Hand-over after the visit to the quarry equipment dealer

The dealer supplies granite quarries and wants a compressed-air line drill: four rock drills side by side, sinking a straight row of vertical holes so that blocks can be split off. His customers drill these rows by hand. It is slow, and the rows wander. He expects to take about 60 rigs a year, in the middle price range.

What they drill:
- Holes of 34 to 42 mm, down to 5 m, spaced as the stone needs, down to 120 mm.
- A row of at least 3 m from one set-up.
- Their own rods: 22 mm hexagon shank, 108 mm long, up to 18 kg each.
- At least 1.8 m of feed before a rod change, and back up within 30 s. End to end of the row within 45 s.
- At least 1 kN of thrust on each rod, and 7.5 kN of pull on one that sticks.

On site:
- Air only, no electricity. The compressors give 17 to 20 m³/min at 5 to 7 bar through a 50 mm hose. Fittings must match their spares: G3/4 for drills, G1/2 for motors, G1/4 for gauges.
- Stone dust, rain and mud, one shift a day. The ground may differ by 150 mm between supports.
- Two people roll it along the bench; a crane lifts it between benches.
- One hand control must stop everything. The drills must stay up when the air goes, and there must be a safe way to work under them.

Size: a 4 m track. For the truck, no wider than 2.4 m and no higher than 4.5 m with the drills lowered. The target mass is 1,000 kg.

The maker is a general machinery builder with fabrication, machining and paint shops. Outside firms do castings, forgings, profile cutting, gears, heat treatment, plating, springs, rubber and plastics.

## Design

**What the rock asks of the rig**

Four drills at 1 kN each need more than 4 kN downward. A stuck rod needs 7.5 kN upward, on top of the weight of whatever carries the drills. I put that carrier and its four drills at 250 kg, or 2.5 kN, so the feed must pull 10 kN at its peak. Depth comes in steps: with a 2 m feed, 5 m takes three rods. The longest is about 5.6 m and, at 3 kg/m for hollow 22 mm steel, weighs 17 kg.

Four separate feeds would let each drill follow its own rock, but they mean four motors, chains and guides, and the mass target is tight. I put all four on one slide and let each drill float 30 mm under two springs. A pair gives about 57 N/mm, so 1.3 kN of thrust, of which the drill's own weight gives 0.3, uses about 15 mm of the float. Stop tubes inside the springs end it.

The drills are bought, with 80 mm bores. Their holders are 270 mm wide, so a 330 mm pitch leaves 60 mm between them. Closer holes come from moving the carriage by a half or a third of the pitch.

**A carriage that hangs outside its track**

The drills stand 890 mm ahead of the track's middle and the front rail only 340 mm. At rest the carriage wants to tip forward; when drilling, thrust lifts its front. Flat rollers would need a roller above, below and beside the rail at each corner. I set 100 x 100 x 5 tubes on edge and let one V wheel at each corner grip the outer edge, which holds in all three directions. Each wheel runs on two taper roller bearings behind a lip seal, on an eccentric pin that takes out the play.

About 800 kg moves along the track, and the front rail carries slightly more than all of it, say 9 kN through two wheels 680 mm apart. In mid track the moment is 4.5 kN x 1.48 m = 6.7 kN m, or about 160 MPa at the rail's edge, so the rails are S355. By the same sum the rail sags about 15 mm, which leans the mast. Between rails 680 mm apart that makes 110 mm at 5 m, too much for a straight row, and plumb must be checked along the row. A rod that sticks at 7.5 kN adds 7.5 x 1.23 / 0.68 = 13.6 kN to the front rail. Alone it would then see about 400 MPa and yield, so a screw foot must prop it midway between the cross beams: 11.3 kN x 0.57 m is 6.4 kN m, or about 155 MPa, and the sag falls below 2 mm. An outer drill may put 4.5 + 13.6 x (0.5 + 0.495 / 0.68) = 21 kN on one front wheel; midway along the 1.82 m between foot and beam that is 9.6 kN m, or about 230 MPa, still below yield. An outer drill's pull in mid track and one midway between foot and beam have to be tested. Full thrust leaves 8 - 9 + 5.2 x 0.55 / 0.68, or about 3 kN, on the rear rail, which has no foot. It sags some 5 mm, or 37 mm at 5 m, so that rail needs a middle foot too, and the row a test under thrust.

A rope winch would stretch and creep. A module 3 rack on the rear rail and a 24-tooth pinion hold their place through a 60:1 worm reducer. Two kilonewtons at 75 mm/s is 0.15 kW, well within a 0.8 kW vane air motor. A 4 m welded rack is never quite straight, so both sets of teeth are thinned. The flanks would then bear 1.1 mm of centre error, but the tips reach the roots at 0.75 mm, so that is the limit for the rack. Rubber buffers meet the cross beams at both ends.

**Lifting 10 kN up a 2 m feed**

An air cylinder looks simple. At 5 bar, 10 kN needs 20,000 mm², a 160 mm bore with a 2 m stroke; it jumps when a rod breaks free and holds nothing once the air is gone. I use a 16B roller chain. Its 60 kN breaking load is six times the peak.

The mast is a ladder of two 70 x 70 x 4 tubes, so the head and foot idlers sit between them and the chain passes 53 mm ahead of their centre line. A single closed box would shut the idlers in. A 7.5 kN pull, 190 mm ahead of the mast, gives 1.4 kN m fore and aft, or about 34 MPa over the two tubes. From an outer drill it also racks the ladder sideways with 7.5 x 0.495 = 3.7 kN m, which is still to be tested.

The 13-tooth sprocket has a 53 mm pitch radius, so the rated 8 kN needs 425 N m. Two worm stages of 5:1 and 40:1 turn 3,000 rpm into 15, and the chain moves at about 80 mm/s. That is 0.64 kW at the slide; a 1.5 kW motor allows for 43 % efficiency. The slip clutch is set to 530 N m, which is 10 kN at the chain.

The 40:1 worm holds the slide when the air fails, but a clutch lies between them, so I don't let anyone work under it on that alone. A 13-tooth ratchet wheel is keyed to the feed shaft past the clutch, and a weighted pawl is thrown in by hand.

Acetal pads guide the slide on the mast's outside, with shims for wear and keepers behind the tubes. They need no oil, which would hold stone dust.

Downward, a regulator limits the feed motor to 1 bar. I estimate 2.7 kN from the motor and 2.5 kN from the weight: 5.2 kN, or 1.3 kN a rod. I size the drill supports for 1.6 kN a rod.

**Standing on uneven granite**

Hydraulic legs may sink over a shift. Each leg is a Tr30 x 3 screw in a bronze nut, on a thrust bearing; its 1.9 degree lead angle locks itself. At 10 kN the screw needs about 27 N m, or roughly 100 N on a 260 mm crank. One loose crank serves all four. The feet drop 150 mm and rise 100 mm, which puts the rig on its castors with the feet 28 mm clear. The castors stand 235 mm inboard of the beams and would twist them, so welded seats reach under the rails.

I estimate that the front feet lift at 6.7 kN on the rods at the worst place. That is too near 5.2 kN to trust, so both cross beams have an anchor ring with a 45 mm bore. The end drill puts a 42 mm bit through it and the beam is wedged to the rock. That hole itself is drilled unwedged, with all 5.2 kN on one rod. Right over the beam, that rod lifts the foot at about 6.7 x 3.14 / 3.64 = 5.8 kN. A push control that keeps each working rod to 1.6 kN, the slide's weight included, has to be worked out.

**Air and hoses**

Air passes the main valve, an oiler and a manifold with a valve for each drill. Four 19 mm hoses climb to bulkhead sockets and cross to the slide in two closed drag chains; loose loops would catch on the mast. The drills take 16 m³/min and the feed 2. Hand lever valves run the motors. The traverse valve springs to centre, and the feed valve latches only for drilling.

**Making 60 a year**

Patterns and dies don't pay at this number. Frames are sawn hollow sections and laser-cut plate, mostly S235, welded in jigs and painted. Fits that welding would spoil, such as the holder bores and the slide's rod holes, are reamed afterwards. Pinion, V wheels and rod bushes are hardened 42CrMo4. Reducers, motors, chain, castors and bearings are stock.

The carriage rolls onto the track before the beams and legs go on. The traverse drive drops into mesh from above. The mast is built up lying down with its feed, then hung on a centre pin and a dowel while four bolts go in, and braced by a turnbuckle. The drill bolts lie ahead of the holder rods, so a drill comes off by itself. A hinged guide at the mast's foot opens to admit the rods.

**Against the brief**

- Row: length met; 3.47 m clear between the cross beams, for a 42 mm bit. Straightness is missed: it needs a middle foot under each rail, and under thrust is still to be tested. Like the legs, those feet have to drop 150 mm and rise 100 mm. Raised, the front one has 229 mm of height below the carriage, and the rear one less under the pinion guard, too little for a plain screw with 250 mm of travel, so folding or loose feet have to be worked out.
- Spacing: met at 330, 165 and 110 mm. Other even spacings are missed: they need up to three drills shut off, and so the push control.
- Depth and rods: the 22 by 108 mm shank fits; 34 to 42 mm holes, 5 m deep in three feeds, to be tested in granite.
- Feed and times: 2.0 m met; 25 s up and 36 s along the row by calculation, to be timed.
- Thrust: 1.3 kN a rod, to be tested.
- Stuck rod: missed. The feed reaches 7.5 kN only at the clutch's slip point; the rated pull leaves 5.5 kN. Pad friction comes off both: the clutch must be set above 530 N m, and motor, reducer, chain, mast, rails and cross beams worked out for it, since a rod sees more than 7.5 kN where the pads drag less. To be tested with an outer drill, first for the front rail, in mid track and midway between foot and beam.
- Air: drilling takes 18 m³/min, so met with a compressor that gives 20 and missed with one that gives 17. That one needs drills of at most (17 - 2) / 4 = 3.75 m³/min, perhaps slower ones. The drills are rated at 6 bar; drilling speed, pull and times at 5 bar have to be worked out. Fittings met.
- Ground: met; a foot drops 150 mm and can also rise 72 mm before its castor touches.
- Moving: castors and a hoist lug are fitted; whether two people can push 1.1 t over rock is to be tested. On the crane the track hangs from the V wheels and the mast's joint; their strength and how level it hangs have to be worked out, then proved by a lift.
- Dust, rain and mud: to be tested on rack, chain and pads, whose life at one shift a day isn't shown. The holes are blown out dry and nothing keeps the quartz dust from the crew, so a dust collector and the air to run it have to be worked out.
- Truck: met; about 2.1 m wide with the castors swung out and 4.03 m high. With the slide up, the hose arches reach about 4.8 m.
- Track: met at 4.0 m; the feet stand 35 mm past one end.
- Mass: missed. I estimate 1,140 kg, plus the middle feet, the slide's catch, the push control, the restart lock, the dust collector and any heavier feed drive, and the crane driver must know. Will the dealer accept it?
- Stop: met; the main valve shuts the only inlet and vents the rig. Reopened, it restarts a latched feed and any drill left open, so a restart lock has to be added.
- Holding and parking: by worm and pawl; the worm's hold under vibration is to be tested. Safe work under the drills is missed: the pawl depends on someone throwing it in, and nothing catches the slide if the chain breaks. A sprung catch on the mast must lock the raised slide, 2.7 m up, by itself and open only by hand, from beside the control levers.
- Price: not costed; that has to be done for 60 a year before release.

The raised feet's 28 mm is little on rough ground, so the rig needs a swept path.

The model below doesn't have these yet:
- Before release: middle feet, slide catch, push control, restart lock, dust collector, clutch setting, thriftier drills.

design.py (build123d, millimetres) builds the pieces and their assembly, and ends with product, the parts list, where each made piece names the folder of its shop programs. Part 1 of 5:

FILE: design.py
"""Four-hammer pneumatic quarry line drill. The track runs along y and the drills face -x."""
import math

from build123d import *


UP, DOWN, PX, NX, PY, NY = (0, 0, 1), (0, 0, -1), (1, 0, 0), (-1, 0, 0), (0, 1, 0), (0, -1, 0)
SIDES = (-1, 1)

# ---------------------------------------------------------------- standard faces
G14, G12, G34, G112 = 13.16, 20.955, 26.441, 47.803  # ISO 228 pipe threads G1/4, G1/2, G3/4, G1 1/2
PITCH = {5: 0.8, 6: 1, 8: 1.25, 10: 1.5, 12: 1.75, 16: 2, 20: 2.5, 24: 3, G14: 1.337, G12: 1.814, G34: 1.814, G112: 2.309}
CLEAR = {5: 5.5, 6: 6.6, 8: 9, 10: 11, 12: 13, 16: 17, 20: 21}
HEX_FLATS = {6: 10, 8: 13, 10: 16, 12: 18, 16: 24, 20: 30, 24: 36}  # ISO 4017, ISO 4032
HEX_HEAD = {8: 5.3, 10: 6.4, 12: 7.5, 16: 10, 20: 12.5}
NUT_HEIGHT = {6: 5.2, 8: 6.8, 10: 8.4, 12: 10.8, 16: 14.8, 20: 18, 24: 21.5}
END_THREAD = {8: 17, 10: 30, 12: 22, 16: 26}  # depth of a thread in a shaft's end
KEY_8, KEY_10 = (8, 7, 4, 3.3), (10, 8, 5, 3.3)  # DIN 6885: width, height, depth in the shaft, depth in the hub
SHIM_T = 1  # packs of thin leaves that take up welding tolerances and wear, each drawn as one

# ---------------------------------------------------------------- track
TRACK_LENGTH, END_PLATE_T, END_PLATE_WAIST = 4000, 10, 30
RAIL = (100, 100, 5)  # tubes are width, height, wall
RAIL_X, RAIL_Z = 340, 230
RAIL_LENGTH = TRACK_LENGTH - 2 * END_PLATE_T
RAIL_CORNER = 2 * RAIL[2]
RAIL_POINT = RAIL[0] / math.sqrt(2)
RAIL_EDGE = RAIL_POINT - RAIL_CORNER * (math.sqrt(2) - 1)
RUNG, RUNG_PITCH = (60, 60, 4), 820
RUNG_LENGTH = 590
MODULE, RACK_TEETH, PINION_TEETH, BACKLASH = 3, 420, 24, 0.4
RACK_WIDTH, RACK_DEPTH, RACK_X = 30, 20, 288  # set with a gauge from the rail's running edge, which the pinion follows, and stitch-welded on both sides
RACK_PITCH = math.pi * MODULE
RACK_LENGTH = RACK_TEETH * RACK_PITCH
RACK_Z = RAIL_Z + RACK_X - MODULE + RACK_DEPTH - (RAIL_X - RAIL_POINT)  # its edge lies on the rail's slope and leaves a vee for the weld

# ---------------------------------------------------------------- cross beams
LEG_XS, BEAM_YS = (-1180, 600), (-1935, 1700)
LEG, BEAM = (80, 80, 4), (120, 50, 8)
BEAM_TOP = RAIL_Z - RAIL_EDGE
BEAM_BOTTOM = BEAM_TOP - BEAM[1]
FLANGE, FLANGE_CORNER, LEG_FLANGE_T, BEAM_FLANGE_T = (160, 225), 15, 16, 14
FLANGE_HOLES = [(s * 57, v) for s in SIDES for v in (95, 195)]
BEAM_INSET = LEG[0] / 2 + LEG_FLANGE_T + BEAM_FLANGE_T
BEAM_X = LEG_XS[0] + BEAM_INSET
BEAM_LENGTH = LEG_XS[1] - LEG_XS[0] - 2 * BEAM_INSET
BEAM_GUSSET = (95, 165, 8)
LOCATOR = (110, 72, 10)
LOCATOR_X = RAIL_X + RAIL_EDGE + 0.5
RAIL_SEAT, RAIL_SEAT_LAP = (100, 25, 20), 4  # reach, depth at the tip, thickness; welded all round, flush with the beam's top
ANCHOR_RING_X, ANCHOR_LUG_X, ANCHOR_HOLE = -890, -610, 45  # passes a 42 bit, which drills the hole for the anchor wedge
ANCHOR_RING = [(37, 0), (37, 8), (31, 14)]  # turned outlines are radius, z
ANCHOR_LUG, ANCHOR_SLOT = (90, 90, 12), (50, 24)
CLAMP_BAR, CLAMP_X, CLAMP_Z, CLAMP_INSET = (50, 20), 200, 235, 30
CLAMP_LENGTH = 2 * (RAIL_X - RAIL_POINT + CLAMP_Z + CLAMP_BAR[1] / 2 - RAIL_Z)
CLAMP_BOSS = [(20, 0), (20, 29), (19, 30)]

# ---------------------------------------------------------------- jack legs
LEG_BOTTOM, LEG_TOP = 130, 636
FOOT_D, FOOT_T, FOOT_HOLE, FOOT_HOLE_R = 200, 10, 20, 72
RAM, RAM_LENGTH = (70, 70, 3), 484
LEG_UP, LEG_DOWN = 100, 150  # travel
NUT_PLATE_T, NUT_PLATE_SIZE, NUT_PLATE_BORE, NUT_SCREWS = 12, 66, 40.5, [(-18, -18), (18, 18)]
JACK_THREAD, JACK_LEAD, JACK_CREST_PLAY = 30, 3, 0.25  # ISO 2904 Tr30 x 3
JACK_NUT = [(19, -30), (20, -29), (20, 0), (31, 0), (31, 9.5), (30.5, 10)]
NUT_Z = FOOT_T + RAM_LENGTH + NUT_PLATE_T
JACK_SCREW_Z = NUT_Z + JACK_NUT[0][1] - LEG_DOWN
JACK_SCREW = [(11, 0), (15, 4), (15, 274), (11, 278), (11, 290), (19, 290), (19, 302.5), (9.99, 302.5), (9.99, 322.5), (7.98, 322.5), (7.98, 342), (7, 343)]
THRUST_PLATE, THRUST_PLATE_T, JOURNAL_BORE, THRUST_SEAT, THRUST_SEAT_D = 81.4, 12, 20.05, 2.5, 35.06
CAP, CAP_BOTTOM, CAP_TOP, CAP_LID_T = (90, 90, 4), 630, 731, 4
CAP_SCREW_Z = LEG_TOP + THRUST_PLATE_T / 2
CAP_SCREW_XS = (-28, 28)
CRANK_Z, CRANK_SHAFT_D, CRANK_SQUARE = 689, 16, 17
MITRE_TEETH, MITRE_BACK, MITRE_PIN_Z, MITRE_PIN = 16, 40.5, 5.5, 5
JACK_PIN_Z = CRANK_Z - MITRE_BACK + MITRE_PIN_Z - JACK_SCREW_Z
CRANK_SEAT, CRANK_END = 66, 75.8
CRANK_SHAFT = [(7, -48), (7.97, -47), (7.97, 45.2), (12, 45.2), (12, CRANK_END - 1), (11, CRANK_END)]
CRANK_RADIUS, CRANK_WIDTH, CRANK_T, CRANK_HUB, CRANK_HUB_LENGTH = 260, 40, 10, (38, 6), 20
CRANK_GRIP = [(7.4, -8), (7.9, -7.5), (7.9, 0), (13, 0), (13, 87), (10, 90)]
BRACKET_INSIDE, BRACKET_REACH, BRACKET_BOTTOM, BRACKET_HEIGHT, BRACKET_T, BRACKET_BEND = 60, 195, 400, 200, 4, 5
BRACKET_SLEEVE, BRACKET_HOLE_AT = (70, 2), (85, 105)
CASTOR_NECK, CASTOR_NECK_LENGTH = (60, 60, 4), 150
CASTOR_OFFSET, CASTOR_DISC_OFFSET, CASTOR_DISC_D, CASTOR_DISC_T = 235, 210, 200, 12
CASTOR_HOLES = [(u * 52.5, v * 40) for u in SIDES for v in SIDES]  # castor plate 105 x 80
CASTOR_WHEEL, CASTOR_TREAD, CASTOR_DROP, CASTOR_TRAIL, CASTOR_PLATE_T = 200, 50, 145, 50, 5
FOOT_CLEARANCE = 28  # under the raised feet when the rig rolls; the castors' wheels swivel past them
CASTOR_Z = LEG_UP - FOOT_CLEARANCE + CASTOR_WHEEL / 2 + CASTOR_DROP

# ---------------------------------------------------------------- thrust bearing 51104 and spring pin ISO 8752
THRUST_BORE = 20  # bore of the shaft washer
THRUST_OD = 35  # outside diameter of the housing washer
THRUST_H = 10  # height
THRUST_HB = 21  # bore of the housing washer, clear of the shaft
THRUST_R = 0.3  # smallest corner radius of the washers
THRUST_BALL = 5.556  # ball diameter
THRUST_N = 13  # balls
SPRING_PIN_D = 5  # nominal diameter: that of the drilled hole
SPRING_PIN_L = 28  # length
SPRING_PIN_WALL = 1  # wall thickness
SPRING_PIN_CHAMFER = 1  # length of the tapered ends
SPRING_PIN_SLOT = 0.6  # slot width, fitted

# ---------------------------------------------------------------- grease nipple DIN 71412 A M6 and circlip DIN 471 20 x 1.2
NIPPLE_D, NIPPLE_DEEP = 6, 5.5  # its thread
NIPPLE_AF, NIPPLE_BODY, NIPPLE_HEAD = 7, 3, 6.5  # hexagon, and the bead that the coupler grips
CLIP_T, CLIP_B, CLIP_GAP = 1.2, 2.6, 3.6  # thickness, width opposite the gap, and the gap as fitted
CLIP_LUG, CLIP_WIDE, CLIP_HOLE = 4, 4, 2  # lugs and their plier holes

# ---------------------------------------------------------------- taper roller bearing 30205
TAPER_BORE, TAPER_OD, TAPER_T = 25, 52, 16.25
TAPER_B, TAPER_CW, TAPER_CORNER = 15, 13, 1  # widths of the inner and the outer ring
TAPER_ROLLER, TAPER_N = 6.3, 16
TAPER_ANGLE, TAPER_LEAN = 13.856, 11.921  # outer raceway and roller axis, from the bearing's axis
TAPER_APEX, TAPER_S = -82.886, 93.196  # where the cones meet, and from there to a roller's middle

# ---------------------------------------------------------------- carriage
WHEEL_X, WHEEL_Y, ECCENTRIC = 450, 340, 1.5
DECK_TOP, DECK_T, DECK_TUBE = 395, 16, (50, 50, 3)
DECK_BOTTOM = DECK_TOP - DECK_T
BOSS_SIZE, BOSS_LENGTH, BOSS_BORE, BOSS_SCREW_ZS, BOSS_SCREW = 50, 100, 25, (35, 80), 16
CUP_ZS, CUP_SEAT, CONE_SEAT, WHEEL_SEAL, BEARING_NUT = (-2.75, 12.75), 51.96, 24.99, (35, 52, 7), (20, 32, 9.6)  # the cups are pressed, and the cones slide on g6
CONE_ZS = (CUP_ZS[0] - TAPER_T, CUP_ZS[1] + TAPER_T)
CONE_SPACER = (25.2, 31)  # the nut clamps both cones on it; its length is finished for an end play under 0.05
WHEEL_ROOT = WHEEL_X - RAIL_X - RAIL_POINT + 0.04  # the eccentrics press the wheels home
WHEEL_R, WHEEL_HALF, WHEEL_WAIST = 62, 37, 4
V_WHEEL_HALF = [(WHEEL_R, WHEEL_R - WHEEL_ROOT), (WHEEL_R, WHEEL_HALF - 2), (WHEEL_R - 2, WHEEL_HALF)]
V_WHEEL = [(r, -z) for r, z in V_WHEEL_HALF[::-1]] + [(WHEEL_ROOT, 0)] + V_WHEEL_HALF
V_WHEEL_BORE = [point for s, z in zip(SIDES, CUP_ZS) for point in [(22.5, z), (CUP_SEAT / 2, z), (CUP_SEAT / 2, s * (WHEEL_HALF - 1)), (27, s * WHEEL_HALF)][::s]]
PIN_SHOULDER = DECK_BOTTOM - BOSS_LENGTH - RAIL_Z
PIN_JOURNAL = [(9.3, -29), (10, -28.3), (10, -18), (12, -18), (CONE_SEAT / 2, -17.5), (CONE_SEAT / 2, CONE_ZS[1]), (16.5, CONE_ZS[1]), (17.5, 31), (17.5, 40), (20, 43), (20, PIN_SHOULDER)]
PIN_RELIEF, BEARING_NUT_PITCH, PIN_SQUARE = (18.4, -20, 2), 1, (12, 9)  # grooves are diameter, z, width
PIN_SHANK = [(12.48, PIN_SHOULDER), (12.48, 158), (11.5, 159), (8.3, 159), (8.3, 164), (10, 165.7), (10, 193), (8, 195), (8, 205)]
PINION_R = MODULE * PINION_TEETH / 2
PINION_X, PINION_Y, PINION_Z = RACK_X - PINION_R, 180, 265
PINION_WIDTH, PINION_HUB, PINION_LENGTH, PINION_SCREW_Z, PINION_BORE = 32, 52, 52, 42, 25
PINION_BLANK = [(PINION_R + MODULE, 0), (PINION_R + MODULE, PINION_WIDTH), (PINION_HUB / 2, PINION_WIDTH), (PINION_HUB / 2, PINION_LENGTH - 1), (PINION_HUB / 2 - 1, PINION_LENGTH)]
DRIVE_PAD, DRIVE_PAD_T, DRIVE_HOLE, DRIVE_FLANGE_T, DRIVE_STUD = 160, 20, 86, 16, 65
PINION_RECESS, PINION_GUARD = (40, 5), (100, 79, DECK_BOTTOM - PINION_Z + 1)
PAD_BEARING, PAD_SEAT, PAD_BORE, PAD_BEARING_Z, PAD_JOURNAL = (35, 72, 17), (72.03, 18), 64, 132.5, 35.01  # 6207 on k5
DRIVE_BOLTS = [(u * 53, v * 53) for u in SIDES for v in SIDES]
# worm reducers: centre distance, half height, reach behind the worm, thickness, hub length, bore, input face
SIZE_50, SIZE_63, SIZE_90 = (50, 60, 84, 85, 92, 25, 80), (63, 72, 102, 103, 112, 25, 95), (90, 103, 135, 130, 140, 35, 147.5)
OUTPUT_FLANGE = 112
TRAVERSE_Z = DECK_TOP + DRIVE_PAD_T + OUTPUT_FLANGE
PINION_SHAFT = [(11.5, 0), (12.49, 1), (12.49, PINION_LENGTH), (17.49, PINION_LENGTH), (17.49, PAD_BEARING_Z - 1), (PAD_JOURNAL / 2, PAD_BEARING_Z), (PAD_JOURNAL / 2, PAD_BEARING_Z + PAD_BEARING[2]),
                (21, PAD_BEARING_Z + PAD_BEARING[2]), (21, 206), (12.49, 206), (12.49, 316.5), (11.5, 317.5)]
PINION_GROOVE, BEARING_GROOVE = (23.9, PINION_RECESS[1] - 1.3, 1.3), (33, PAD_BEARING_Z - 1.6, 1.6)  # DIN 471
PINION_KEYS, PINION_KEY_LENGTH = (28, 263), 40
MOTOR_FLANGE, MOTOR_FLANGE_T, MOTOR_SHAFT, MOTOR_SPIGOT = 200, 12, 19, 130  # IEC 80 B5
MOTOR_BOLTS = [(u * 58.3, v * 58.3) for u in SIDES for v in SIDES]
MOTOR_D, MOTOR_LENGTH, MOTOR_PORT = 136, 150, (31, 76, 100)
ROUND_PLATE_X, ROUND_PLATE_D, ROUND_PLATE_T = -270, 400, 14
DECK_OPENING = 280  # under the round plate
ROUND_PLATE_BOLTS = [(170 * math.cos(math.radians(a)), 170 * math.sin(math.radians(a))) for a in range(30, 360, 60)]
ARM, ARM_LENGTH, ARM_CAP_T = (120, 80, 6), 395, 4
ARM_Z = DECK_TOP + ROUND_PLATE_T + ARM[1] / 2
DISC_D, MAST_DISC_T, ARM_DISC_T = 300, 15, 20
DISC_BOLTS = [(u * 85, v * 85) for u in SIDES for v in SIDES]
CENTRE_PIN, DISC_DOWEL, DISC_DOWEL_R, DISC_PIN_LENGTH, DISC_PIN_PLAY = 20, 12, 120, 40, 0.1  # the mast hangs plumb on them while it is bolted
BUFFER_BAR, BUFFER_BAR_LENGTH, BUFFER_PAD, HANGER_Y, KEY_HOLE = (40, 40, 3), 700, (50, 50, 10), 150, 20  # under the rear wheels
BUFFER_Z, TRAVERSE_BUFFER = BEAM_TOP - BEAM[1] / 2, (50, 50)  # the stalled drive squeezes a buffer by 18, and a wheel is then 3 short of its rail locator
HANGER_Z = BUFFER_Z + BUFFER_BAR[1] / 2 + BUFFER_PAD[2]

# ---------------------------------------------------------------- mast
MAST, MAST_X, MAST_Y, MAST_BOTTOM, MAST_TOP = (70, 70, 4), -700, 145, 240, 3875
MAST_FRONT, MAST_BACK = MAST_X - MAST[0] / 2, MAST_X + MAST[0] / 2
MAST_INSIDE, MAST_OUTSIDE = MAST_Y - MAST[1] / 2, MAST_Y + MAST[1] / 2
MAST_RUNG, MAST_RUNG_ZS = (50, 100, 3), range(625, 3300, 650)
MAST_FOOT, FOOT_CHEEK, FOOT_CHEEK_CORNER, FOOT_CHEEK_NOTCH = (78, 368, 20), (110, 200, 6), 45, (20, 30)
POST, POST_X, POST_BOTTOM, POST_TOP, POST_CAP_T, POST_TIE_Z = (60, 60, 4), -548, 362, 1401, 12, 1010
POST_FRONT, POST_BACK = POST_X - POST[0] / 2, POST_X + POST[0] / 2
STAND_OFF, STAND_OFF_Y = (POST_FRONT - MAST_BACK, 80, 12), 124
CHAIN_PITCH, CHAIN_LINKS, SPROCKET_TEETH, TOOTH_WIDTH = 25.4, 296, 13, 16.2  # ISO 606 16B-1
ROLLER_D, CHAIN_INSIDE, CHAIN_INNER, CHAIN_OUTER, CHAIN_PLATE = 15.88, 17.02, 25.45, 32, 21
SPROCKET_R = CHAIN_PITCH / 2 / math.sin(math.pi / SPROCKET_TEETH)
CHAIN_X = MAST_X - SPROCKET_R
FEED_X, FEED_Z, FOOT_IDLER_Z = -415, 1225, 330
BEND_IDLER_X = MAST_X + 2 * SPROCKET_R
HEAD_IDLER_Z = FOOT_IDLER_Z + (CHAIN_LINKS / 2 - SPROCKET_TEETH) * CHAIN_PITCH + 2 * SPROCKET_R - (FEED_X - BEND_IDLER_X)
IDLERS = [(MAST_X, FOOT_IDLER_Z), (MAST_X, HEAD_IDLER_Z), (BEND_IDLER_X, FEED_Z - 2 * SPROCKET_R), (BEND_IDLER_X, FEED_Z + 2 * SPROCKET_R)]
CHEEK_Y, CHEEK_T, CHEEK_WIDTH, CHEEK_RISE = 40, 12, 70, 70
IDLER_WIDTH, SPACER = 24, (30, 4.5)
FORK_BRIDGE, TENSION_ROD = (CHEEK_WIDTH, 2 * MAST_INSIDE - 10, 20), 240
BRIDGE_Z = HEAD_IDLER_Z + CHEEK_RISE
HEAD_PAD = (50, 70, 10)
GEAR_PLATE_BACK, GEAR_PLATE_HALF, GEAR_PLATE_FRONT, SHAFT_HOLE = 135, 103, -212, 56
REDUCER_BOLTS = [(u * 56, v * 82) for u in SIDES for v in SIDES]
UCF_SIDE, UCF_FLANGE_T, UCF_BOLTS = 117, 16, [(u * 46, v * 46) for u in SIDES for v in SIDES]  # UCF207
REDUCER_Y = CHEEK_Y + CHEEK_T + SIZE_90[3] / 2
FIRST_STAGE_Z = FEED_Z - SIZE_90[6] - SIZE_50[3] / 2
PARK_ROOT, PARK_TIP, PARK_LAND, PARK_T, PARK_HUB, PARK_BORE = 50, 60, 4, 12, (60, 25), 35.1  # ratchet wheel, a tooth for each pitch of the chain
PARK_Y = TOOTH_WIDTH / 2 + PARK_HUB[1]
PAWL_AT, PAWL_WIDTH, PAWL_HOLE, PAWL_TAIL, PAWL_TAIL_ANGLE, PAWL_OFF, PAWL_SWING = (86, 18), 36, 20.2, 70, 160, -40, 95
PAWL_NOSE = [(0, -PAWL_WIDTH / 2), (30, 2), (58, 0), (55, 12), (0, PAWL_WIDTH / 2)]
PAWL_STUD, PAWL_STUD_HOLE, PAWL_GROOVE = [(7.4, -10), (7.9, -9.5), (7.9, 0), (13, 0), (13, 7), (9.98, 7), (9.98, 22), (9, 23)], 16.2, (19, 19.3, 1.3)
PAWL_REST, PAWL_REST_HOLE = (12, 28), 12.3
PAWL_REST_AT = Vector(PAWL_AT) + Vector(PAWL_TAIL, (PAWL_WIDTH + PAWL_REST[0]) / 2).rotate(Axis.Z, PAWL_OFF + PAWL_TAIL_ANGLE)
FEED_SHAFT = [(16.5, -100), (17.49, -99), (17.49, PARK_Y), (21, PARK_Y), (21, 47), (17.49, 47), (17.49, 199.5), (16.5, 200.5)]
FEED_KEYS = [(-2, 80), (REDUCER_Y, 100)]  # middle and length
LIMITER_NUT = (72, 14)  # sets the reducer's slip clutch
FEED_DOWN, FEED_UP = 15, 2000
STOP_PLATE, STOP_X, STOP_Y, BUFFER = (83, 40, 15), -788, 88, (40, 30)
STOP_GUSSET, STOP_GUSSET_T = [(0, 0), (-40, 0), (-40, -8), (-8, -74), (0, -74)], 10
LUG_WIDTH, LUG_RISE, LUG_T = 56, 60, 12
HOIST_LUG_Z, HOIST_LUG_RISE = 2965, 135  # welded down the tray arm's face and to a stand-off, it bears five times the rig's weight
BRACE, BRACE_Y, BRACE_FOOT_X, BRACE_HEAD_X, BRACE_INSET = (38, 3), -MAST_Y, 440, -568, 250
BRACE_PLUG = [(15, -25), (15.8, -24), (15.8, 0), (19, 0), (19, 14), (18, 15)]
EYE_WIDTH, EYE_BORE, EYE_BOLT_LENGTH, EYE_THREAD = 25, 22, 300, 270  # DIN 444 LB M24, threaded to the eye
TOMMY_BAR, TOMMY_HOLE = (10, 64), 10.2
TRAY_ARM, TRAY_ARM_Z = (50, 100, 3), 2870
BRACE_FOOT = Vector(BRACE_FOOT_X, BRACE_Y, DECK_TOP + LUG_RISE)
BRACE_HEAD = Vector(BRACE_HEAD_X, BRACE_Y, TRAY_ARM_Z - TRAY_ARM[1] / 2 - LUG_RISE)
BRACE_LENGTH = round((BRACE_HEAD - BRACE_FOOT).length) - 2 * BRACE_INSET
BULKHEAD_WEB, BULKHEAD_SHELF, BULKHEAD_Z = (730, 105, 6), (90, 730, 6), 2016
STAND_OFF_ZS = (417, 1265, BULKHEAD_Z + 60, TRAY_ARM_Z)
BULKHEAD_X, BULKHEAD_YS = POST_FRONT + BULKHEAD_SHELF[0] / 2, (-315, -110, 110, 315)

# ---------------------------------------------------------------- drag chains, trays and sleeves
DRAG_Y, DRAG_X, DRAG_Z = 480, -560, 3530
DRAG_PITCH, DRAG_WIDTH, DRAG_HEIGHT, DRAG_CHEEK, DRAG_COVER = 67, 190, 64, 15, 7
ARCH_LINKS, RUN_LINKS, TRAY_LINKS, SLEEVE_LINKS, DRAG_BEND = 12, 20, 10, 2, 15.25
DRAG_BOW, DRAG_SEAM = 0.35, 3
DRAG_LIMIT, DRAG_LEAN = 31, 10.5  # a link bends one way from straight; only the end in the sleeve lets the run lean back
DRAG_LINKS = ARCH_LINKS + RUN_LINKS
DRAG_BRACKET, DRAG_SCREWS = 70, [(u, s * 87.5) for u in (22, 52) for s in SIDES]
DRAG_BENDS = [DRAG_BEND] * ARCH_LINKS + [DRAG_BOW] * RUN_LINKS
DRAG_HEADINGS = [90 + sum(DRAG_BENDS[:k + 1]) for k in range(DRAG_LINKS)]
DRAG_PINS = [(DRAG_X + DRAG_PITCH * sum(math.cos(math.radians(h)) for h in DRAG_HEADINGS[:k]), DRAG_Z + DRAG_PITCH * sum(math.sin(math.radians(h)) for h in DRAG_HEADINGS[:k])) for k in range(DRAG_LINKS + 1)]
CHANNEL_WIDTH, CHANNEL_DEPTH, CHANNEL_LENGTH, CHANNEL_T, CHANNEL_BEND = 250, 110, 605, 3, 4
TRAY_X, TRAY_Z, TRAY_PLATE_Z, TRAY_PLATE_HEIGHT, COVER_T = -496, 2815, 2762, 205, 4
SLEEVE_X, SLEEVE_Z = -954, 1512
TRAY_FOOT, SLEEVE_FOOT = DRAG_X - TRAY_X + CHANNEL_DEPTH, SLEEVE_X + CHANNEL_DEPTH - DRAG_PINS[-1][0]
TRAY_BRACKET_Z = DRAG_Z - TRAY_LINKS * DRAG_PITCH
SLEEVE_BRACKET_Z = DRAG_PINS[-1][1] - SLEEVE_LINKS * DRAG_PITCH

# ---------------------------------------------------------------- slide and drill holders
DRILL_X, DRILL_Z, DRILL_PITCH = -890, 515, 330
DRILL_YS = [(k - 1.5) * DRILL_PITCH for k in range(4)]
SLIDE_WIDTH, SLIDE_BOTTOM, SLIDE_TOP, SLIDE_BACK, SLIDE_PLATE_T = 1300, 715, 1225, -772, 8
SLIDE_FACE, SLIDE_HEIGHT = SLIDE_BACK - SLIDE_PLATE_T, SLIDE_TOP - SLIDE_BOTTOM
FRAME_DEPTH, BOTTOM_BAR_DEPTH, FRAME_T, FRAME_SIDE_T = 90, 58, 15, 10
SLIDE_WINDOW, SLIDE_WINDOW_Y, SLIDE_WINDOW_Z = (340, 260, 40), 430, 920
ROD_X, ROD_Y, ROD_D, ROD_SPIGOT, ROD_PLAY = -812, 112, 20, 16, 0.03  # f7 rods pass up through the bottom bar, and their spigots are drawn into the top bar
ROD_SHOULDER, ROD_LENGTH, ROD_WASHER = SLIDE_HEIGHT - FRAME_T, SLIDE_HEIGHT - 1, (10.5, 28, 4)
HOLDER_ROD = [((d - ROD_PLAY) / 2, z) for d, z in ((ROD_D, 0), (ROD_D, ROD_SHOULDER - 1), (ROD_D - 1, ROD_SHOULDER), (ROD_SPIGOT, ROD_SHOULDER), (ROD_SPIGOT, ROD_LENGTH - 1), (ROD_SPIGOT - 2, ROD_LENGTH))]
ROD_YS = [y + s * ROD_Y for y in DRILL_YS for s in SIDES]
YOKE, YOKE_ZS, BUSH_OD = (50, 270, 20), (760, 1065), 24
DRILL_BOLT_X, CHEEK_EAR = -836, 15  # ahead of the rods, so that a drill comes off by itself
HOLDER_CHEEK, DRILL_LUG_WIDTH, DRILL_LUG_ZS = (40, YOKE_ZS[1] - YOKE_ZS[0] - YOKE[2], 10), 60, (875, 1030)
SPRING_OD, SPRING_WIRE, SPRING_COILS, SPRING_FREE, FLOAT = 46, 6, 7, 128, 30
SPRING_Z = YOKE_ZS[1] + YOKE[2]
SPRING_FITTED = SLIDE_TOP - FRAME_T - SPRING_Z
STOP_TUBE = (30, 2.5)  # its bore passes the reamer for the yokes, and its 2 mm fillet lies inside the spring
SHOE_ZS, SHOE_LENGTH, SHOE_T, SHOE_Y = (785, 1155), 100, 20, 200
PAD_WIDTH, PAD_SCREW_V, KEEPER_BOLT_V, KEEPER_T, STRIP_T, STRIP_SCREW_U = 50, 25, 30, 12, 15, -22
PAD_PLAY, PAD_SIDE_PLAY = 0.5, 1  # the mast is welded in a jig that holds its outside width, and the pads are shimmed at its widest place
PAD_Y, PAD_XS, KEEPER_X = SHOE_Y - SHIM_T, (SLIDE_BACK - MAST_X, MAST[0] / 2), MAST_BACK + PAD_PLAY + STRIP_T
PAD_HEEL = 7  # pad and shim are cut back this far for the 6 mm fillet that runs all round the shoe plate
STRIP_EDGE = -SHOE_T / 2 - SHIM_T
ANCHOR_LINK, ANCHOR_WING, ANCHOR_T, ANCHOR_SCREW_HOLE, CHAIN_PIN = 25, 38, 3.2, 6.4, 8.28  # ISO 606 16B K2 attachment
ANCHOR_PACKER_T = 3  # brings the slide's back to the attachment's platform, 15.9 from the pins
ANCHOR_SCREWS = [(u * CHAIN_PITCH, v * CHAIN_PITCH / 2) for u in SIDES for v in SIDES]
ANCHOR_Z = FOOT_IDLER_Z + (ANCHOR_LINK + 0.5) * CHAIN_PITCH
SLEEVE_POST, SLEEVE_POST_LENGTH = (50, 50, 3), 560
POST_DRAIN, POST_DRAIN_Z = 8, 8  # lets the rain out of the open post, just over its weld
SLEEVE_POST_X = SLEEVE_X + CHANNEL_DEPTH + COVER_T + SLEEVE_POST[0] / 2
POST_GUSSET, POST_GUSSET_T = [(0, 0), (18, 0), (18, -60), (30, -60), (52, 0), (52, 95), (0, 135)], 10
TIE, TIE_X, TIE_ZS = (20, 2), -822, (1368, 1588)

# ---------------------------------------------------------------- rock drill, from the chuck's nose upward
FRONTHEAD_TOP, CYLINDER_TOP, BACKHEAD_TOP, EXHAUST_Z = 275, 487, 560, 363
DRILL_BORE, PISTON_STEM, PISTON_STROKE, VALVE_Z, RATCHET_Z = 80, 42, 60, 410, 450
VALVE_SEAT, VALVE_PIN, RIFLE_NUT, BLOWING_TOP = 86, 6, (36, 40), 552
EARS_Z, SIDE_NUT, SIDE_BOLT_TIP = 243, 28, 205
SHANK_HEX, SHANK_LENGTH = 22, 108  # ISO 723 rod shank
SIDE_BOLT_Y, RETAINER_AT, THROTTLE_AT, DRILL_INLET = 58, (-34, 38), (-48, 528), (-48, 120, 590)
RETAINER_Z, RETAINER_T, RETAINER_WIDTH, RETAINER_HEEL, RETAINER_SADDLE = -7.05, 14, 62, 14, 56
RETAINER_SWING, COLLAR_WAY, ROD_WAY = 42, 38, 28  # swung up it passes the shank's 35 collar, swung down only the rod

# ---------------------------------------------------------------- rod guide
GUIDE_Z, GUIDE_T, GUIDE_HALF, GUIDE_TIP, GUIDE_SEAT = 245, 20, 606, 46, 44.4
GUIDE_BACK = [(GUIDE_TIP, GUIDE_HALF), (GUIDE_TIP, 522), (62, 506), (MAST_FRONT - DRILL_X, MAST_Y)]
GUIDE_LUG_Y = 125
JAW_WIDTH, JAW_END, JAW_GAP, JAW_PIVOT_Y, JAW_SWING, PIVOT_HOLE = 45, 565, 0.5, 50, 92, 20
PIVOT_SLEEVE = (16.5, 19.93)  # bore and outside; the pivot bolts clamp it between the straps
JAW_LEDGE, JAW_LEDGE_T, JAW_LEDGE_Y = [(40, 0), (-12, 0), (-42, -12), (-42, -18), (40, -18)], 10, 450  # its ramp lifts the closing jaw level with the bar
PIVOT_X = -JAW_GAP - JAW_WIDTH / 2
HOOK_Y, HOOK_WIDTH, HOOK_LEG, HOOK_BACK, HOOK_REACH, HOOK_SCREW, HOOK_SWING = 590, 40, (73, 95), (16.5, 42), 14, 50, 105
HOOK_TURNS = 18  # until the screw leaves its thread
STRAP_WIDTH, STRAP_RISE, STRAP_T = 40, 52, 8
STRAP_PLAY, PACKER_LENGTH = 1, 20  # a packer on the lower strap gives the hinge its play
STRAP_ZS = (GUIDE_Z + GUIDE_T, GUIDE_Z - STRAP_PLAY - STRAP_T)
JAW_HANDLE, JAW_HANDLE_Y = (25, 56), 260
HALF_BUSH = [(21.5, -20), (22, -19.5), (22, 0), (40, 0), (40, 7.5), (39.5, 8)]
HALF_BUSH_BORE = [(14, -20), (14, 4), (18, 8)]
HALF_BUSH_SCREWS = [(22, -22), (22, 22)]

# ---------------------------------------------------------------- air supply
STAND, STAND_BASE, STAND_BASE_T, STAND_BOLTS = (60, 60, 3), 130, 12, [(u * 48, v * 48) for u in SIDES for v in SIDES]
MANIFOLD, MANIFOLD_LENGTH, MANIFOLD_Z, MANIFOLD_CAP_T = (100, 100, 5), 466, 1042, 12
MANIFOLD_END = MANIFOLD_LENGTH / 2 + MANIFOLD_CAP_T
VALVE_YS, OUTLET_HOLE, BRANCH_XS = [(k - 1.5) * 106 for k in range(4)], 33, (-22, 22)
SOCKET = [(15.9, -8), (16.4, -7.5), (16.4, 0), (19, 0), (19, 29), (18, 30)]
GAUGE_SOCKET, GAUGE_HOLE = [(12.5, 0), (12.5, 15), (11.5, 16)], 8
INLET_NIPPLE, INLET_BORE = [(27.5, 0), (27.5, 12), (22.2, 12), (22.2, 17), (G112 / 2, 18.7), (G112 / 2, 30.3), (22.2, 32)], 36
# ball valves: thread, bore, length, thread depth, across flats, ball, stem, height, lever
DRILL_VALVE, MAIN_VALVE = (G34, 20, 62, 14, 32, 28, 8, 48, 92), (G112, 40, 97, 19, 55, 56, 12, 76, 150)
# hose ends and nipples: thread, its length, across flats, hexagon's height, ferrule, length, bore
BIG_END, SMALL_END, INLET_TAIL = (G34, 12, 30, 9, 32, 80, 17), (G12, 11, 24, 8, 23, 60, 11), (G112, 17, 52, 12, 50, 62, 38)
OILER_LENGTH, BOWL_D, BOWL_TOP, BOWL_THREAD = 90, 80, -48, 14
BIG_HOSE, SMALL_HOSE = 27, 19
ELBOW_DROP, ELBOW_REACH = 24, 50  # hose ends under the control valves
HOSE_WAY_Y, HOSE_PITCH, BAIL_XS, BAIL, BAIL_ROD, BAIL_BEND = 321, 21, (90, -190), (74, 48), 8, 12  # six hoses lie on the deck in two layers
VALVE_RAIL, VALVE_RAIL_X, VALVE_RAIL_Y, VALVE_RAIL_LENGTH = (30, 60), 460, -65, 360
CONTROL, CONTROL_X, CONTROL_YS = (130, 120, 185), 425, (245, 115, -15)
CONTROL_Z, LEVER_Z, LEVER_SWING = DECK_TOP + VALVE_RAIL[1], CONTROL[2] - 12, 50
CONTROL_SCREWS, CONTROL_GRIP = [(VALVE_RAIL_X - CONTROL_X, s * 40) for s in SIDES], 130
CONTROL_PORTS, REGULATOR_PORTS = [(-48, 38), (-22, 0), (4, -38)], [(-48, 38), (4, 38)]  # a valve's supply port lies between its two work ports
CONTROL_EXHAUSTS = [(u, v, CONTROL[2]) for u, v in CONTROL_PORTS[::2]]


# ================================================================ features
def at(x, y, z, axis=UP, across=None):
    """The place whose z lies along axis and whose x lies along across."""
    return Location(Plane((x, y, z), across or (PY if abs(tuple(axis)[0]) == 1 else PX), axis))


def boss(d, start, way, length, mode=Mode.ADD):
    with Locations(Plane(start, z_dir=way)):
        Cylinder(d / 2, length, align=(Align.CENTER, Align.CENTER, Align.MIN), mode=mode)


def bore(d, start, way, length):
    boss(d, start, way, length, Mode.SUBTRACT)


def tapped(d, start, way, depth):
    """A blind thread over its core hole."""
    bore(d, start, way, depth)
    bore(d - PITCH[d], start, way, depth + 3 * PITCH[d])


def holes(d, *points):
    with Locations(*points):
        Hole(d / 2)


def block(xs, ys, zs, mode=Mode.ADD, radius=0):
    with BuildPart(mode=Mode.PRIVATE) as body:
        with Locations((sum(xs) / 2, sum(ys) / 2, sum(zs) / 2)):
            Box(*(abs(b - a) for a, b in (xs, ys, zs)))
        if radius:
            fillet(body.edges(), radius)
    add(body.part, mode=mode)


def hexagon(flats, start, way, length, mode=Mode.ADD):
    with BuildSketch(Plane(at(*start, way)), mode=Mode.PRIVATE) as outline:
        RegularPolygon(flats / 2, 6, major_radius=False)
    extrude(outline.sketch, length, mode=mode)


def prism(points, thickness, plane=Plane.XY, mode=Mode.ADD):
    with BuildSketch(plane, mode=Mode.PRIVATE) as outline:
        Polygon(*points, align=None)
    extrude(outline.sketch, thickness, dir=plane.z_dir, mode=mode)


def turned(outside, inside=0, x=0, mode=Mode.ADD):
    """Revolves an outline about z; inside is a bore's diameter or its outline."""
    if not isinstance(inside, list):
        inside = [(inside / 2, outside[0][1]), (inside / 2, outside[-1][1])]
    with BuildSketch(Plane.XZ, mode=Mode.PRIVATE) as half:
        Polygon(*[(x + r, z) for r, z in outside + inside[::-1]], align=None)
    revolve(half.sketch, Axis((x, 0, 0), UP), mode=mode)


def groove(d, z, width, x=0):
    turned([(d, z), (d, z + width)], d, x, Mode.SUBTRACT)


def square_end(flats, z, length):
    with BuildSketch(Plane.XY.offset(z), mode=Mode.PRIVATE) as waste:
        Circle(flats)
        Rectangle(flats, flats, mode=Mode.SUBTRACT)
    extrude(waste.sketch, length, mode=Mode.SUBTRACT)


def box_tube(section, length):
    """Cold-formed hollow section along z."""
    width, height, wall = section
    with BuildSketch(mode=Mode.PRIVATE) as outline:
        RectangleRounded(width, height, 2 * wall)
        RectangleRounded(width - 2 * wall, height - 2 * wall, wall, mode=Mode.SUBTRACT)
    extrude(outline.sketch, length)


def slab(width, height, thickness, corner=0):
    with BuildSketch(mode=Mode.PRIVATE) as outline:
        RectangleRounded(width, height, corner) if corner else Rectangle(width, height)
    extrude(outline.sketch, thickness)


def key_seat(key, shaft_d, z, length):
    with BuildSketch(Plane((shaft_d / 2 - key[2], 0, z), UP, PX), mode=Mode.PRIVATE) as seat:
        SlotOverall(length, key[0])
    extrude(seat.sketch, shaft_d, mode=Mode.SUBTRACT)


def keyway(key, shaft_d, zs):
    block((0, shaft_d / 2 + key[3]), (-key[0] / 2, key[0] / 2), zs, Mode.SUBTRACT)


def cut_tube(section, length):
    with BuildPart() as tube:
        box_tube(section, length)
    return tube.part


def cut_plate(width, height, thickness, corner=0):
    with BuildPart() as plate:
        slab(width, height, thickness, corner)
    return plate.part


def ring(inside, outside, length):
    with BuildPart() as part:
        turned([(outside / 2, 0), (outside / 2, length)], inside)
    return part.part


def folded_channel(width, depth, length):
    """A sheet U along z whose back lies on y = 0."""
    with BuildPart() as channel:
        with BuildSketch():
            with Locations((0, depth)):
                RectangleRounded(width, 2 * depth, CHANNEL_BEND + CHANNEL_T)
                RectangleRounded(width - 2 * CHANNEL_T, 2 * (depth - CHANNEL_T), CHANNEL_BEND, mode=Mode.SUBTRACT)
                Rectangle(width, depth, align=(Align.CENTER, Align.MIN), mode=Mode.SUBTRACT)
        extrude(amount=length)
    return channel.part


def eye_plate(width, rise, thickness, hole):
    """A round-ended lug whose hole is the origin and whose foot lies at y = -rise."""
    with BuildPart() as lug:
        with BuildSketch():
            Circle(width / 2)
            Rectangle(width, rise, align=(Align.CENTER, Align.MAX))
        extrude(amount=thickness)
        Hole(hole / 2)
    return lug.part


# ================================================================ track and cross beams
def make_rail():
    return cut_tube(RAIL, RAIL_LENGTH)


def make_track_rung():
    with BuildPart() as rung:
        box_tube(RUNG, RUNG_LENGTH)
        with BuildSketch(Plane.XZ):  # both ends are notched over the rails' edges
            with Locations(*[(0, RUNG_LENGTH / 2 + s * RAIL_X) for s in SIDES]):
                RectangleRounded(*RAIL[:2], RAIL_CORNER, rotation=45)
        extrude(amount=RUNG[1], both=True, mode=Mode.SUBTRACT)
    return rung.part


def make_track_end_plate():
    half = [(RAIL_X, -RAIL_POINT), (RAIL_X + RAIL_POINT, 0), (RAIL_X, RAIL_POINT), (RAIL_X - RAIL_POINT + END_PLATE_WAIST, END_PLATE_WAIST)]
    with BuildPart() as plate:
        with BuildSketch() as outline:
            Polygon(*half, *[(-u, v) for u, v in half[::-1]], align=None)
            fillet(outline.vertices().filter_by(lambda v: v.Y > -1), RAIL_CORNER)
            with Locations((0, 0.5 - RAIL_EDGE)):
                Rectangle(4 * RAIL_X, RAIL_POINT, align=(Align.CENTER, Align.MAX), mode=Mode.SUBTRACT)
        extrude(amount=END_PLATE_T)
    return plate.part


def make_rack():
    slope, half = math.tan(math.radians(20)), RACK_PITCH / 4 + BACKLASH / 2
    gap = [(s * (half + v * slope), v) for s, v in ((1, MODULE), (1, -1.25 * MODULE), (-1, -1.25 * MODULE), (-1, MODULE))]
    teeth = [(RACK_LENGTH - (k + 0.5) * RACK_PITCH + u, v) for k in range(RACK_TEETH) for u, v in gap]
    with BuildPart() as rack:
        prism([(0, MODULE), (0, MODULE - RACK_DEPTH), (RACK_LENGTH, MODULE - RACK_DEPTH), (RACK_LENGTH, MODULE)] + teeth, RACK_WIDTH)
    return rack.part


def make_cross_beam():
    with BuildPart() as beam:
        box_tube(BEAM, BEAM_LENGTH)
        bore(ANCHOR_HOLE, (0, BEAM[1] / 2, ANCHOR_RING_X - BEAM_X), NY, BEAM[1])
    return beam.part


def leg_joint_plate(thickness, hole):
    with BuildPart() as plate:
        with BuildSketch() as outline:
            Rectangle(*FLANGE, align=(Align.CENTER, Align.MIN))
            chamfer(outline.vertices(), FLANGE_CORNER)
        extrude(amount=thickness)
        holes(hole, *FLANGE_HOLES)
    return plate.part


def make_beam_flange():
    return leg_joint_plate(BEAM_FLANGE_T, CLEAR[16])


def make_beam_gusset():
    run, rise, thickness = BEAM_GUSSET
    with BuildPart() as gusset:
        prism([(0, 0), (run, 0), (run, thickness), (thickness, rise), (0, rise)], thickness)
    return gusset.part


def make_rail_locator():
    return cut_plate(*LOCATOR)


def make_rail_seat():
    """Bears under a rail, so that the castors, which stand inboard of the beam, cannot twist it out of its clamp."""
    reach, tip, thickness = RAIL_SEAT
    width, height, wall = BEAM
    with BuildPart() as seat:
        with BuildSketch():
            Polygon((-RAIL_SEAT_LAP, 0), (-RAIL_SEAT_LAP, -height), (0, -height), (reach, -tip), (reach, 0), align=None)
            with Locations((-width / 2, -height / 2)):  # notched over the beam's side
                RectangleRounded(width, height, 2 * wall, mode=Mode.SUBTRACT)
        extrude(amount=thickness)
    return seat.part


def make_anchor_ring():
    with BuildPart() as part:
        turned(ANCHOR_RING, ANCHOR_HOLE)
    return part.part


def make_anchor_lug():
    with BuildPart() as lug:
        with BuildSketch():
            Rectangle(*ANCHOR_LUG[:2])
            SlotOverall(*ANCHOR_SLOT, rotation=90, mode=Mode.SUBTRACT)
        extrude(amount=ANCHOR_LUG[2])
    return lug.part


def make_clamp_bar():
    width, height = CLAMP_BAR
    with BuildPart() as bar:  # the mitred ends bear on the rails' inner slopes
        prism([(s * (CLAMP_LENGTH + v * height) / 2, v * height / 2) for s, v in ((-1, -1), (1, -1), (1, 1), (-1, 1))], width, Plane.XZ.offset(-width / 2))
        holes(CLEAR[20], (-CLAMP_X, 0), (CLAMP_X, 0))
    return bar.part


def make_clamp_boss():
    with BuildPart() as part:
        turned(CLAMP_BOSS, 20)
    return part.part


# ================================================================ jack legs
def make_leg_tube():
    return cut_tube(LEG, LEG_TOP - LEG_BOTTOM)


def make_leg_flange():
    return leg_joint_plate(LEG_FLANGE_T, 16)


def make_leg_ram():
    return cut_tube(RAM, RAM_LENGTH)


def make_foot_disc():
    with BuildPart() as foot:
        boss(FOOT_D, (0, 0, 0), UP, FOOT_T)
        with PolarLocations(FOOT_HOLE_R, 4):
            Hole(FOOT_HOLE / 2)
    return foot.part


def make_nut_plate():
    with BuildPart() as plate:
        slab(NUT_PLATE_SIZE, NUT_PLATE_SIZE, NUT_PLATE_T, RAM[2])
        Hole(NUT_PLATE_BORE / 2)
        holes(5, *NUT_SCREWS)
    return plate.part


def make_jack_nut():
    with BuildPart() as nut:
        turned(JACK_NUT, JACK_THREAD)
        holes(CLEAR[5], *NUT_SCREWS)
    return nut.part


def make_jack_screw():
    with BuildPart() as screw:
        turned(JACK_SCREW)
        tapped(12, (0, 0, 0), UP, END_THREAD[12])
        bore(MITRE_PIN, (CRANK_SHAFT_D / 2, 0, JACK_PIN_Z), NX, CRANK_SHAFT_D)
    return screw.part


def make_thrust_plate():
    with BuildPart() as plate:
        slab(THRUST_PLATE, THRUST_PLATE, THRUST_PLATE_T, 2 * LEG[2])
        Hole(JOURNAL_BORE / 2)
        bore(THRUST_SEAT_D, (0, 0, 0), UP, THRUST_SEAT)
        for x in CAP_SCREW_XS:
            tapped(6, (x, -THRUST_PLATE / 2, THRUST_PLATE_T / 2), PY, 14)
    return plate.part


def make_jack_cap():
    with BuildPart() as cap:
        box_tube(CAP, CAP_TOP - CAP_BOTTOM)
        bore(CRANK_SHAFT_D, (CAP[0] / 2, 0, CRANK_Z - CAP_BOTTOM), NX, CAP[0])
        for x in CAP_SCREW_XS:
            bore(CLEAR[6], (x, -CAP[1] / 2, CAP_SCREW_Z - CAP_BOTTOM), PY, 2 * CAP[2])
    return cap.part


def make_cap_lid():
    return cut_plate(CAP[0] - CAP[2], CAP[1] - CAP[2], CAP_LID_T, 1.5 * CAP[2])


def make_crank_shaft():
    with BuildPart() as shaft:
        turned(CRANK_SHAFT)
        square_end(CRANK_SQUARE, CRANK_SEAT, CRANK_T)
        tapped(8, (0, 0, CRANK_END), DOWN, END_THREAD[8])
        bore(MITRE_PIN, (CRANK_SHAFT_D / 2, 0, MITRE_BACK - MITRE_PIN_Z), NX, CRANK_SHAFT_D)
    return shaft.part


def make_crank_arm():
    with BuildPart() as arm:
        with BuildSketch():
            with Locations((CRANK_RADIUS / 2, 0)):
                SlotCenterToCenter(CRANK_RADIUS, CRANK_WIDTH)
            Rectangle(CRANK_SQUARE + 0.3, CRANK_SQUARE + 0.3, mode=Mode.SUBTRACT)
        extrude(amount=CRANK_T)
        holes(16.2, (CRANK_RADIUS, 0))
    return arm.part


def make_crank_hub():
    return ring(CRANK_HUB[0] - 2 * CRANK_HUB[1], CRANK_HUB[0], CRANK_HUB_LENGTH)


def make_crank_grip():
    with BuildPart() as grip:
        turned(CRANK_GRIP)
    return grip.part


def bracket_outline(inset=0):
    with BuildSketch(mode=Mode.PRIVATE) as outline:
        Rectangle(BRACKET_REACH - inset, BRACKET_HEIGHT - inset, align=Align.MIN)
        fillet(outline.vertices().filter_by(lambda v: v.X > 1 and v.Y > 1), BRACKET_BEND + BRACKET_T - inset)
    return outline.sketch


def make_bracket_cheek():
    with BuildPart() as cheek:
        extrude(bracket_outline(), BRACKET_T)
        holes(BRACKET_SLEEVE[0] + 0.3, BRACKET_HOLE_AT)
    return cheek.part


def make_bracket_strap():
    with BuildPart() as strap:  # folded; it closes the top and the end between the cheeks
        extrude(bracket_outline(), BRACKET_INSIDE)
        extrude(bracket_outline(BRACKET_T), BRACKET_INSIDE, mode=Mode.SUBTRACT)
    return strap.part


def make_bracket_sleeve():
    return ring(BRACKET_SLEEVE[0] - 2 * BRACKET_SLEEVE[1], BRACKET_SLEEVE[0], BRACKET_INSIDE + 2 * BRACKET_T)


def make_castor_neck():
    return cut_tube(CASTOR_NECK, CASTOR_NECK_LENGTH)


def make_castor_disc():
    with BuildPart() as disc:
        boss(CASTOR_DISC_D, (0, CASTOR_OFFSET - CASTOR_DISC_OFFSET, 0), UP, CASTOR_DISC_T)
        holes(10, *CASTOR_HOLES)
    return disc.part


# ================================================================ carriage
def make_deck():
    with BuildPart() as deck:
        slab(2 * WHEEL_X + BOSS_SIZE, 2 * WHEEL_Y + BOSS_SIZE, DECK_T, 3)
        with GridLocations(2 * WHEEL_X, 2 * WHEEL_Y, 2, 2):
            Hole((BOSS_BORE + 1) / 2)
        holes(DRIVE_HOLE, (PINION_X, PINION_Y))
        holes(DECK_OPENING, (ROUND_PLATE_X, 0))
        holes(10, *[(PINION_X + u, PINION_Y + v) for u, v in DRIVE_BOLTS])
        holes(16, *[(ROUND_PLATE_X + u, v) for u, v in ROUND_PLATE_BOLTS])
        holes(12, *STAND_BOLTS)
    return deck.part


def make_deck_cross_tube():
    return cut_tube(DECK_TUBE, 2 * WHEEL_X - BOSS_SIZE)

def make_deck_side_tube():
    return cut_tube(DECK_TUBE, 2 * WHEEL_Y - BOSS_SIZE)


def make_wheel_boss():
    with BuildPart() as part:
        slab(BOSS_SIZE, BOSS_SIZE, BOSS_LENGTH)
        Hole(BOSS_BORE / 2)
        for z in BOSS_SCREW_ZS:  # two screws lock the eccentric
            bore(8, (0, 0, z), PX, BOSS_SIZE)
    return part.part


def make_buffer_hanger():
    return cut_tube(BUFFER_BAR, DECK_BOTTOM - DECK_TUBE[1] - HANGER_Z)


def make_buffer_pad():
    with BuildPart() as pad:
        slab(*BUFFER_PAD, 6)
        Hole(10 / 2)
    return pad.part


def make_buffer_bar():
    with BuildPart() as bar:
        box_tube(BUFFER_BAR, BUFFER_BAR_LENGTH)
        for s in SIDES:  # the screws' heads pass the lower wall and clamp the upper one
            bore(CLEAR[10], (0, 0, BUFFER_BAR_LENGTH / 2 + s * HANGER_Y), PY, BUFFER_BAR[1])
            bore(KEY_HOLE, (0, 0, BUFFER_BAR_LENGTH / 2 + s * HANGER_Y), NY, BUFFER_BAR[1])
    return bar.part


def make_v_wheel():
    with BuildPart() as wheel:
        turned(V_WHEEL, V_WHEEL_BORE)
        fillet(wheel.edges().filter_by(GeomType.CIRCLE).filter_by_position(Axis.Z, -1, 1), WHEEL_WAIST)
    return wheel.part


def make_cone_spacer():
    return ring(*CONE_SPACER, CONE_ZS[1] - CONE_ZS[0] - 2 * TAPER_B)


def make_eccentric_pin():
    flats, length = PIN_SQUARE
    with BuildPart() as pin:
        turned(PIN_JOURNAL, x=ECCENTRIC)
        groove(*PIN_RELIEF, x=ECCENTRIC)
        turned(PIN_SHANK)
        square_end(flats, PIN_SHANK[-1][1] - length, length)  # a spanner sets the wheel here
    return pin.part


def make_pinion():
    angle = math.radians(20)
    base, root, tip = PINION_R * math.cos(angle), PINION_R - 1.25 * MODULE, PINION_R + MODULE + 0.3

    def flank(r, side):
        roll = math.acos(min(base / r, 1))
        turn = (RACK_PITCH / 4 + BACKLASH / 2) / PINION_R + math.tan(roll) - roll - math.tan(angle) + angle
        return r * math.cos(turn), side * r * math.sin(turn)

    with BuildSketch() as gap:
        with BuildLine():
            for s in SIDES:
                Spline([flank(base + (tip - base) * k / 5, s) for k in range(6)])
            Polyline(flank(base, -1), flank(root, -1), flank(root, 1), flank(base, 1))
            Line(flank(tip, -1), flank(tip, 1))
        make_face()
    with BuildPart() as pinion:
        turned(PINION_BLANK, PINION_BORE)
        with BuildSketch():
            with PolarLocations(0, PINION_TEETH, 180 / PINION_TEETH):
                add(gap.sketch)
        extrude(amount=PINION_WIDTH, dir=UP, mode=Mode.SUBTRACT)
        bore(PINION_RECESS[0], (0, 0, 0), UP, PINION_RECESS[1])
        keyway(KEY_8, PINION_BORE, (0, PINION_LENGTH))
        bore(8, (0, 0, PINION_SCREW_Z), NX, PINION_HUB)
    return pinion.part


def make_pinion_shaft():
    with BuildPart() as shaft:
        turned(PINION_SHAFT)
        groove(*PINION_GROOVE)
        groove(*BEARING_GROOVE)
        for z in PINION_KEYS:
            key_seat(KEY_8, PINION_BORE, z, PINION_KEY_LENGTH)
        tapped(12, (0, 0, PINION_SHAFT[-1][1]), DOWN, END_THREAD[12])
    return shaft.part


def make_drive_pad():
    with BuildPart() as pad:
        slab(DRIVE_PAD, DRIVE_PAD, DRIVE_PAD_T, 10)
        Hole(PAD_BORE / 2)
        bore(PAD_SEAT[0], (0, 0, DRIVE_PAD_T), DOWN, PAD_SEAT[1])
        holes(CLEAR[10], *DRIVE_BOLTS)
    return pad.part


def make_pinion_guard():
    return folded_channel(*PINION_GUARD)


def make_round_plate():
    with BuildPart() as plate:
        boss(ROUND_PLATE_D, (0, 0, 0), UP, ROUND_PLATE_T)
        holes(CLEAR[16], *ROUND_PLATE_BOLTS)
    return plate.part


def make_mast_arm():
    return cut_tube(ARM, ARM_LENGTH)


def make_arm_cap():
    return cut_plate(ARM[0] - ARM[2], ARM[1] - ARM[2], ARM_CAP_T, 1.5 * ARM[2])


def swivel_disc(thickness, hole, play):
    with BuildPart() as disc:
        boss(DISC_D, (0, 0, 0), UP, thickness)
        holes(hole, *DISC_BOLTS)
        holes(CENTRE_PIN + play, (0, 0))
        holes(DISC_DOWEL + play, (0, DISC_DOWEL_R))
    return disc.part


def make_arm_disc():
    return swivel_disc(ARM_DISC_T, 16, 0)


def make_mast_disc():
    return swivel_disc(MAST_DISC_T, CLEAR[16], DISC_PIN_PLAY)


# ================================================================ mast and brace
def make_mast_tube():
    return cut_tube(MAST, MAST_TOP - MAST_BOTTOM)


def make_mast_rung():
    return cut_tube(MAST_RUNG, 2 * MAST_INSIDE)


def make_mast_head():
    with BuildPart() as head:
        box_tube(MAST, 2 * MAST_OUTSIDE)
        bore(CLEAR[20], (0, MAST[1] / 2, MAST_OUTSIDE), NY, MAST[1])
    return head.part


def make_head_pad():
    with BuildPart() as pad:
        slab(*HEAD_PAD, 5)
        Hole(CLEAR[20] / 2)
    return pad.part


def make_mast_foot():
    with BuildPart() as foot:
        slab(*MAST_FOOT, 5)
        Hole(CLEAR[20] / 2)
    return foot.part


def make_foot_cheek():
    with BuildPart() as cheek:
        with BuildSketch() as outline:
            Rectangle(*FOOT_CHEEK[:2], align=(Align.CENTER, Align.MIN))
            fillet(outline.vertices().group_by(Axis.Y)[0].sort_by(Axis.X)[-1], FOOT_CHEEK_CORNER)
            with Locations((-FOOT_CHEEK[0] / 2, 0)):  # clears the rod guide
                Rectangle(*FOOT_CHEEK_NOTCH, align=Align.MIN, mode=Mode.SUBTRACT)
        extrude(amount=FOOT_CHEEK[2])
    return cheek.part


def make_back_post():
    return cut_tube(POST, POST_TOP - POST_BOTTOM)


def make_post_tie():
    return cut_tube(POST, 2 * MAST_Y - POST[1])


def make_post_cap():
    return cut_plate(POST[0], 2 * MAST_Y + POST[1], POST_CAP_T, 2 * POST[2])


def make_stand_off():
    return cut_plate(*STAND_OFF)


def make_idler_cheek():
    return eye_plate(CHEEK_WIDTH, CHEEK_RISE, CHEEK_T, CLEAR[20])


def make_idler_spacer():
    return ring(SPACER[0] - 2 * SPACER[1], SPACER[0], CHEEK_Y - IDLER_WIDTH / 2)


def make_fork_bridge():
    with BuildPart() as bridge:
        slab(*FORK_BRIDGE, 3)
        Hole(20 / 2)
    return bridge.part


def gear_plate(hole, points):
    low, high, neck = POST_TIE_Z + POST[1] / 2 - FEED_Z, POST_TOP - FEED_Z, POST_BACK - FEED_X
    with BuildPart() as plate:
        with BuildSketch() as outline:
            Polygon((GEAR_PLATE_FRONT, low), (neck, low), (neck, -GEAR_PLATE_HALF), (GEAR_PLATE_BACK, -GEAR_PLATE_HALF), (GEAR_PLATE_BACK, GEAR_PLATE_HALF),
                    (neck, GEAR_PLATE_HALF), (neck, high), (GEAR_PLATE_FRONT, high), align=None)
            fillet(outline.vertices(), 15)
        extrude(amount=CHEEK_T)
        Hole(SHAFT_HOLE / 2)
        holes(CLEAR[20], *[(x - FEED_X, z - FEED_Z) for x, z in IDLERS[2:]])
        holes(hole, *points)
    return plate.part
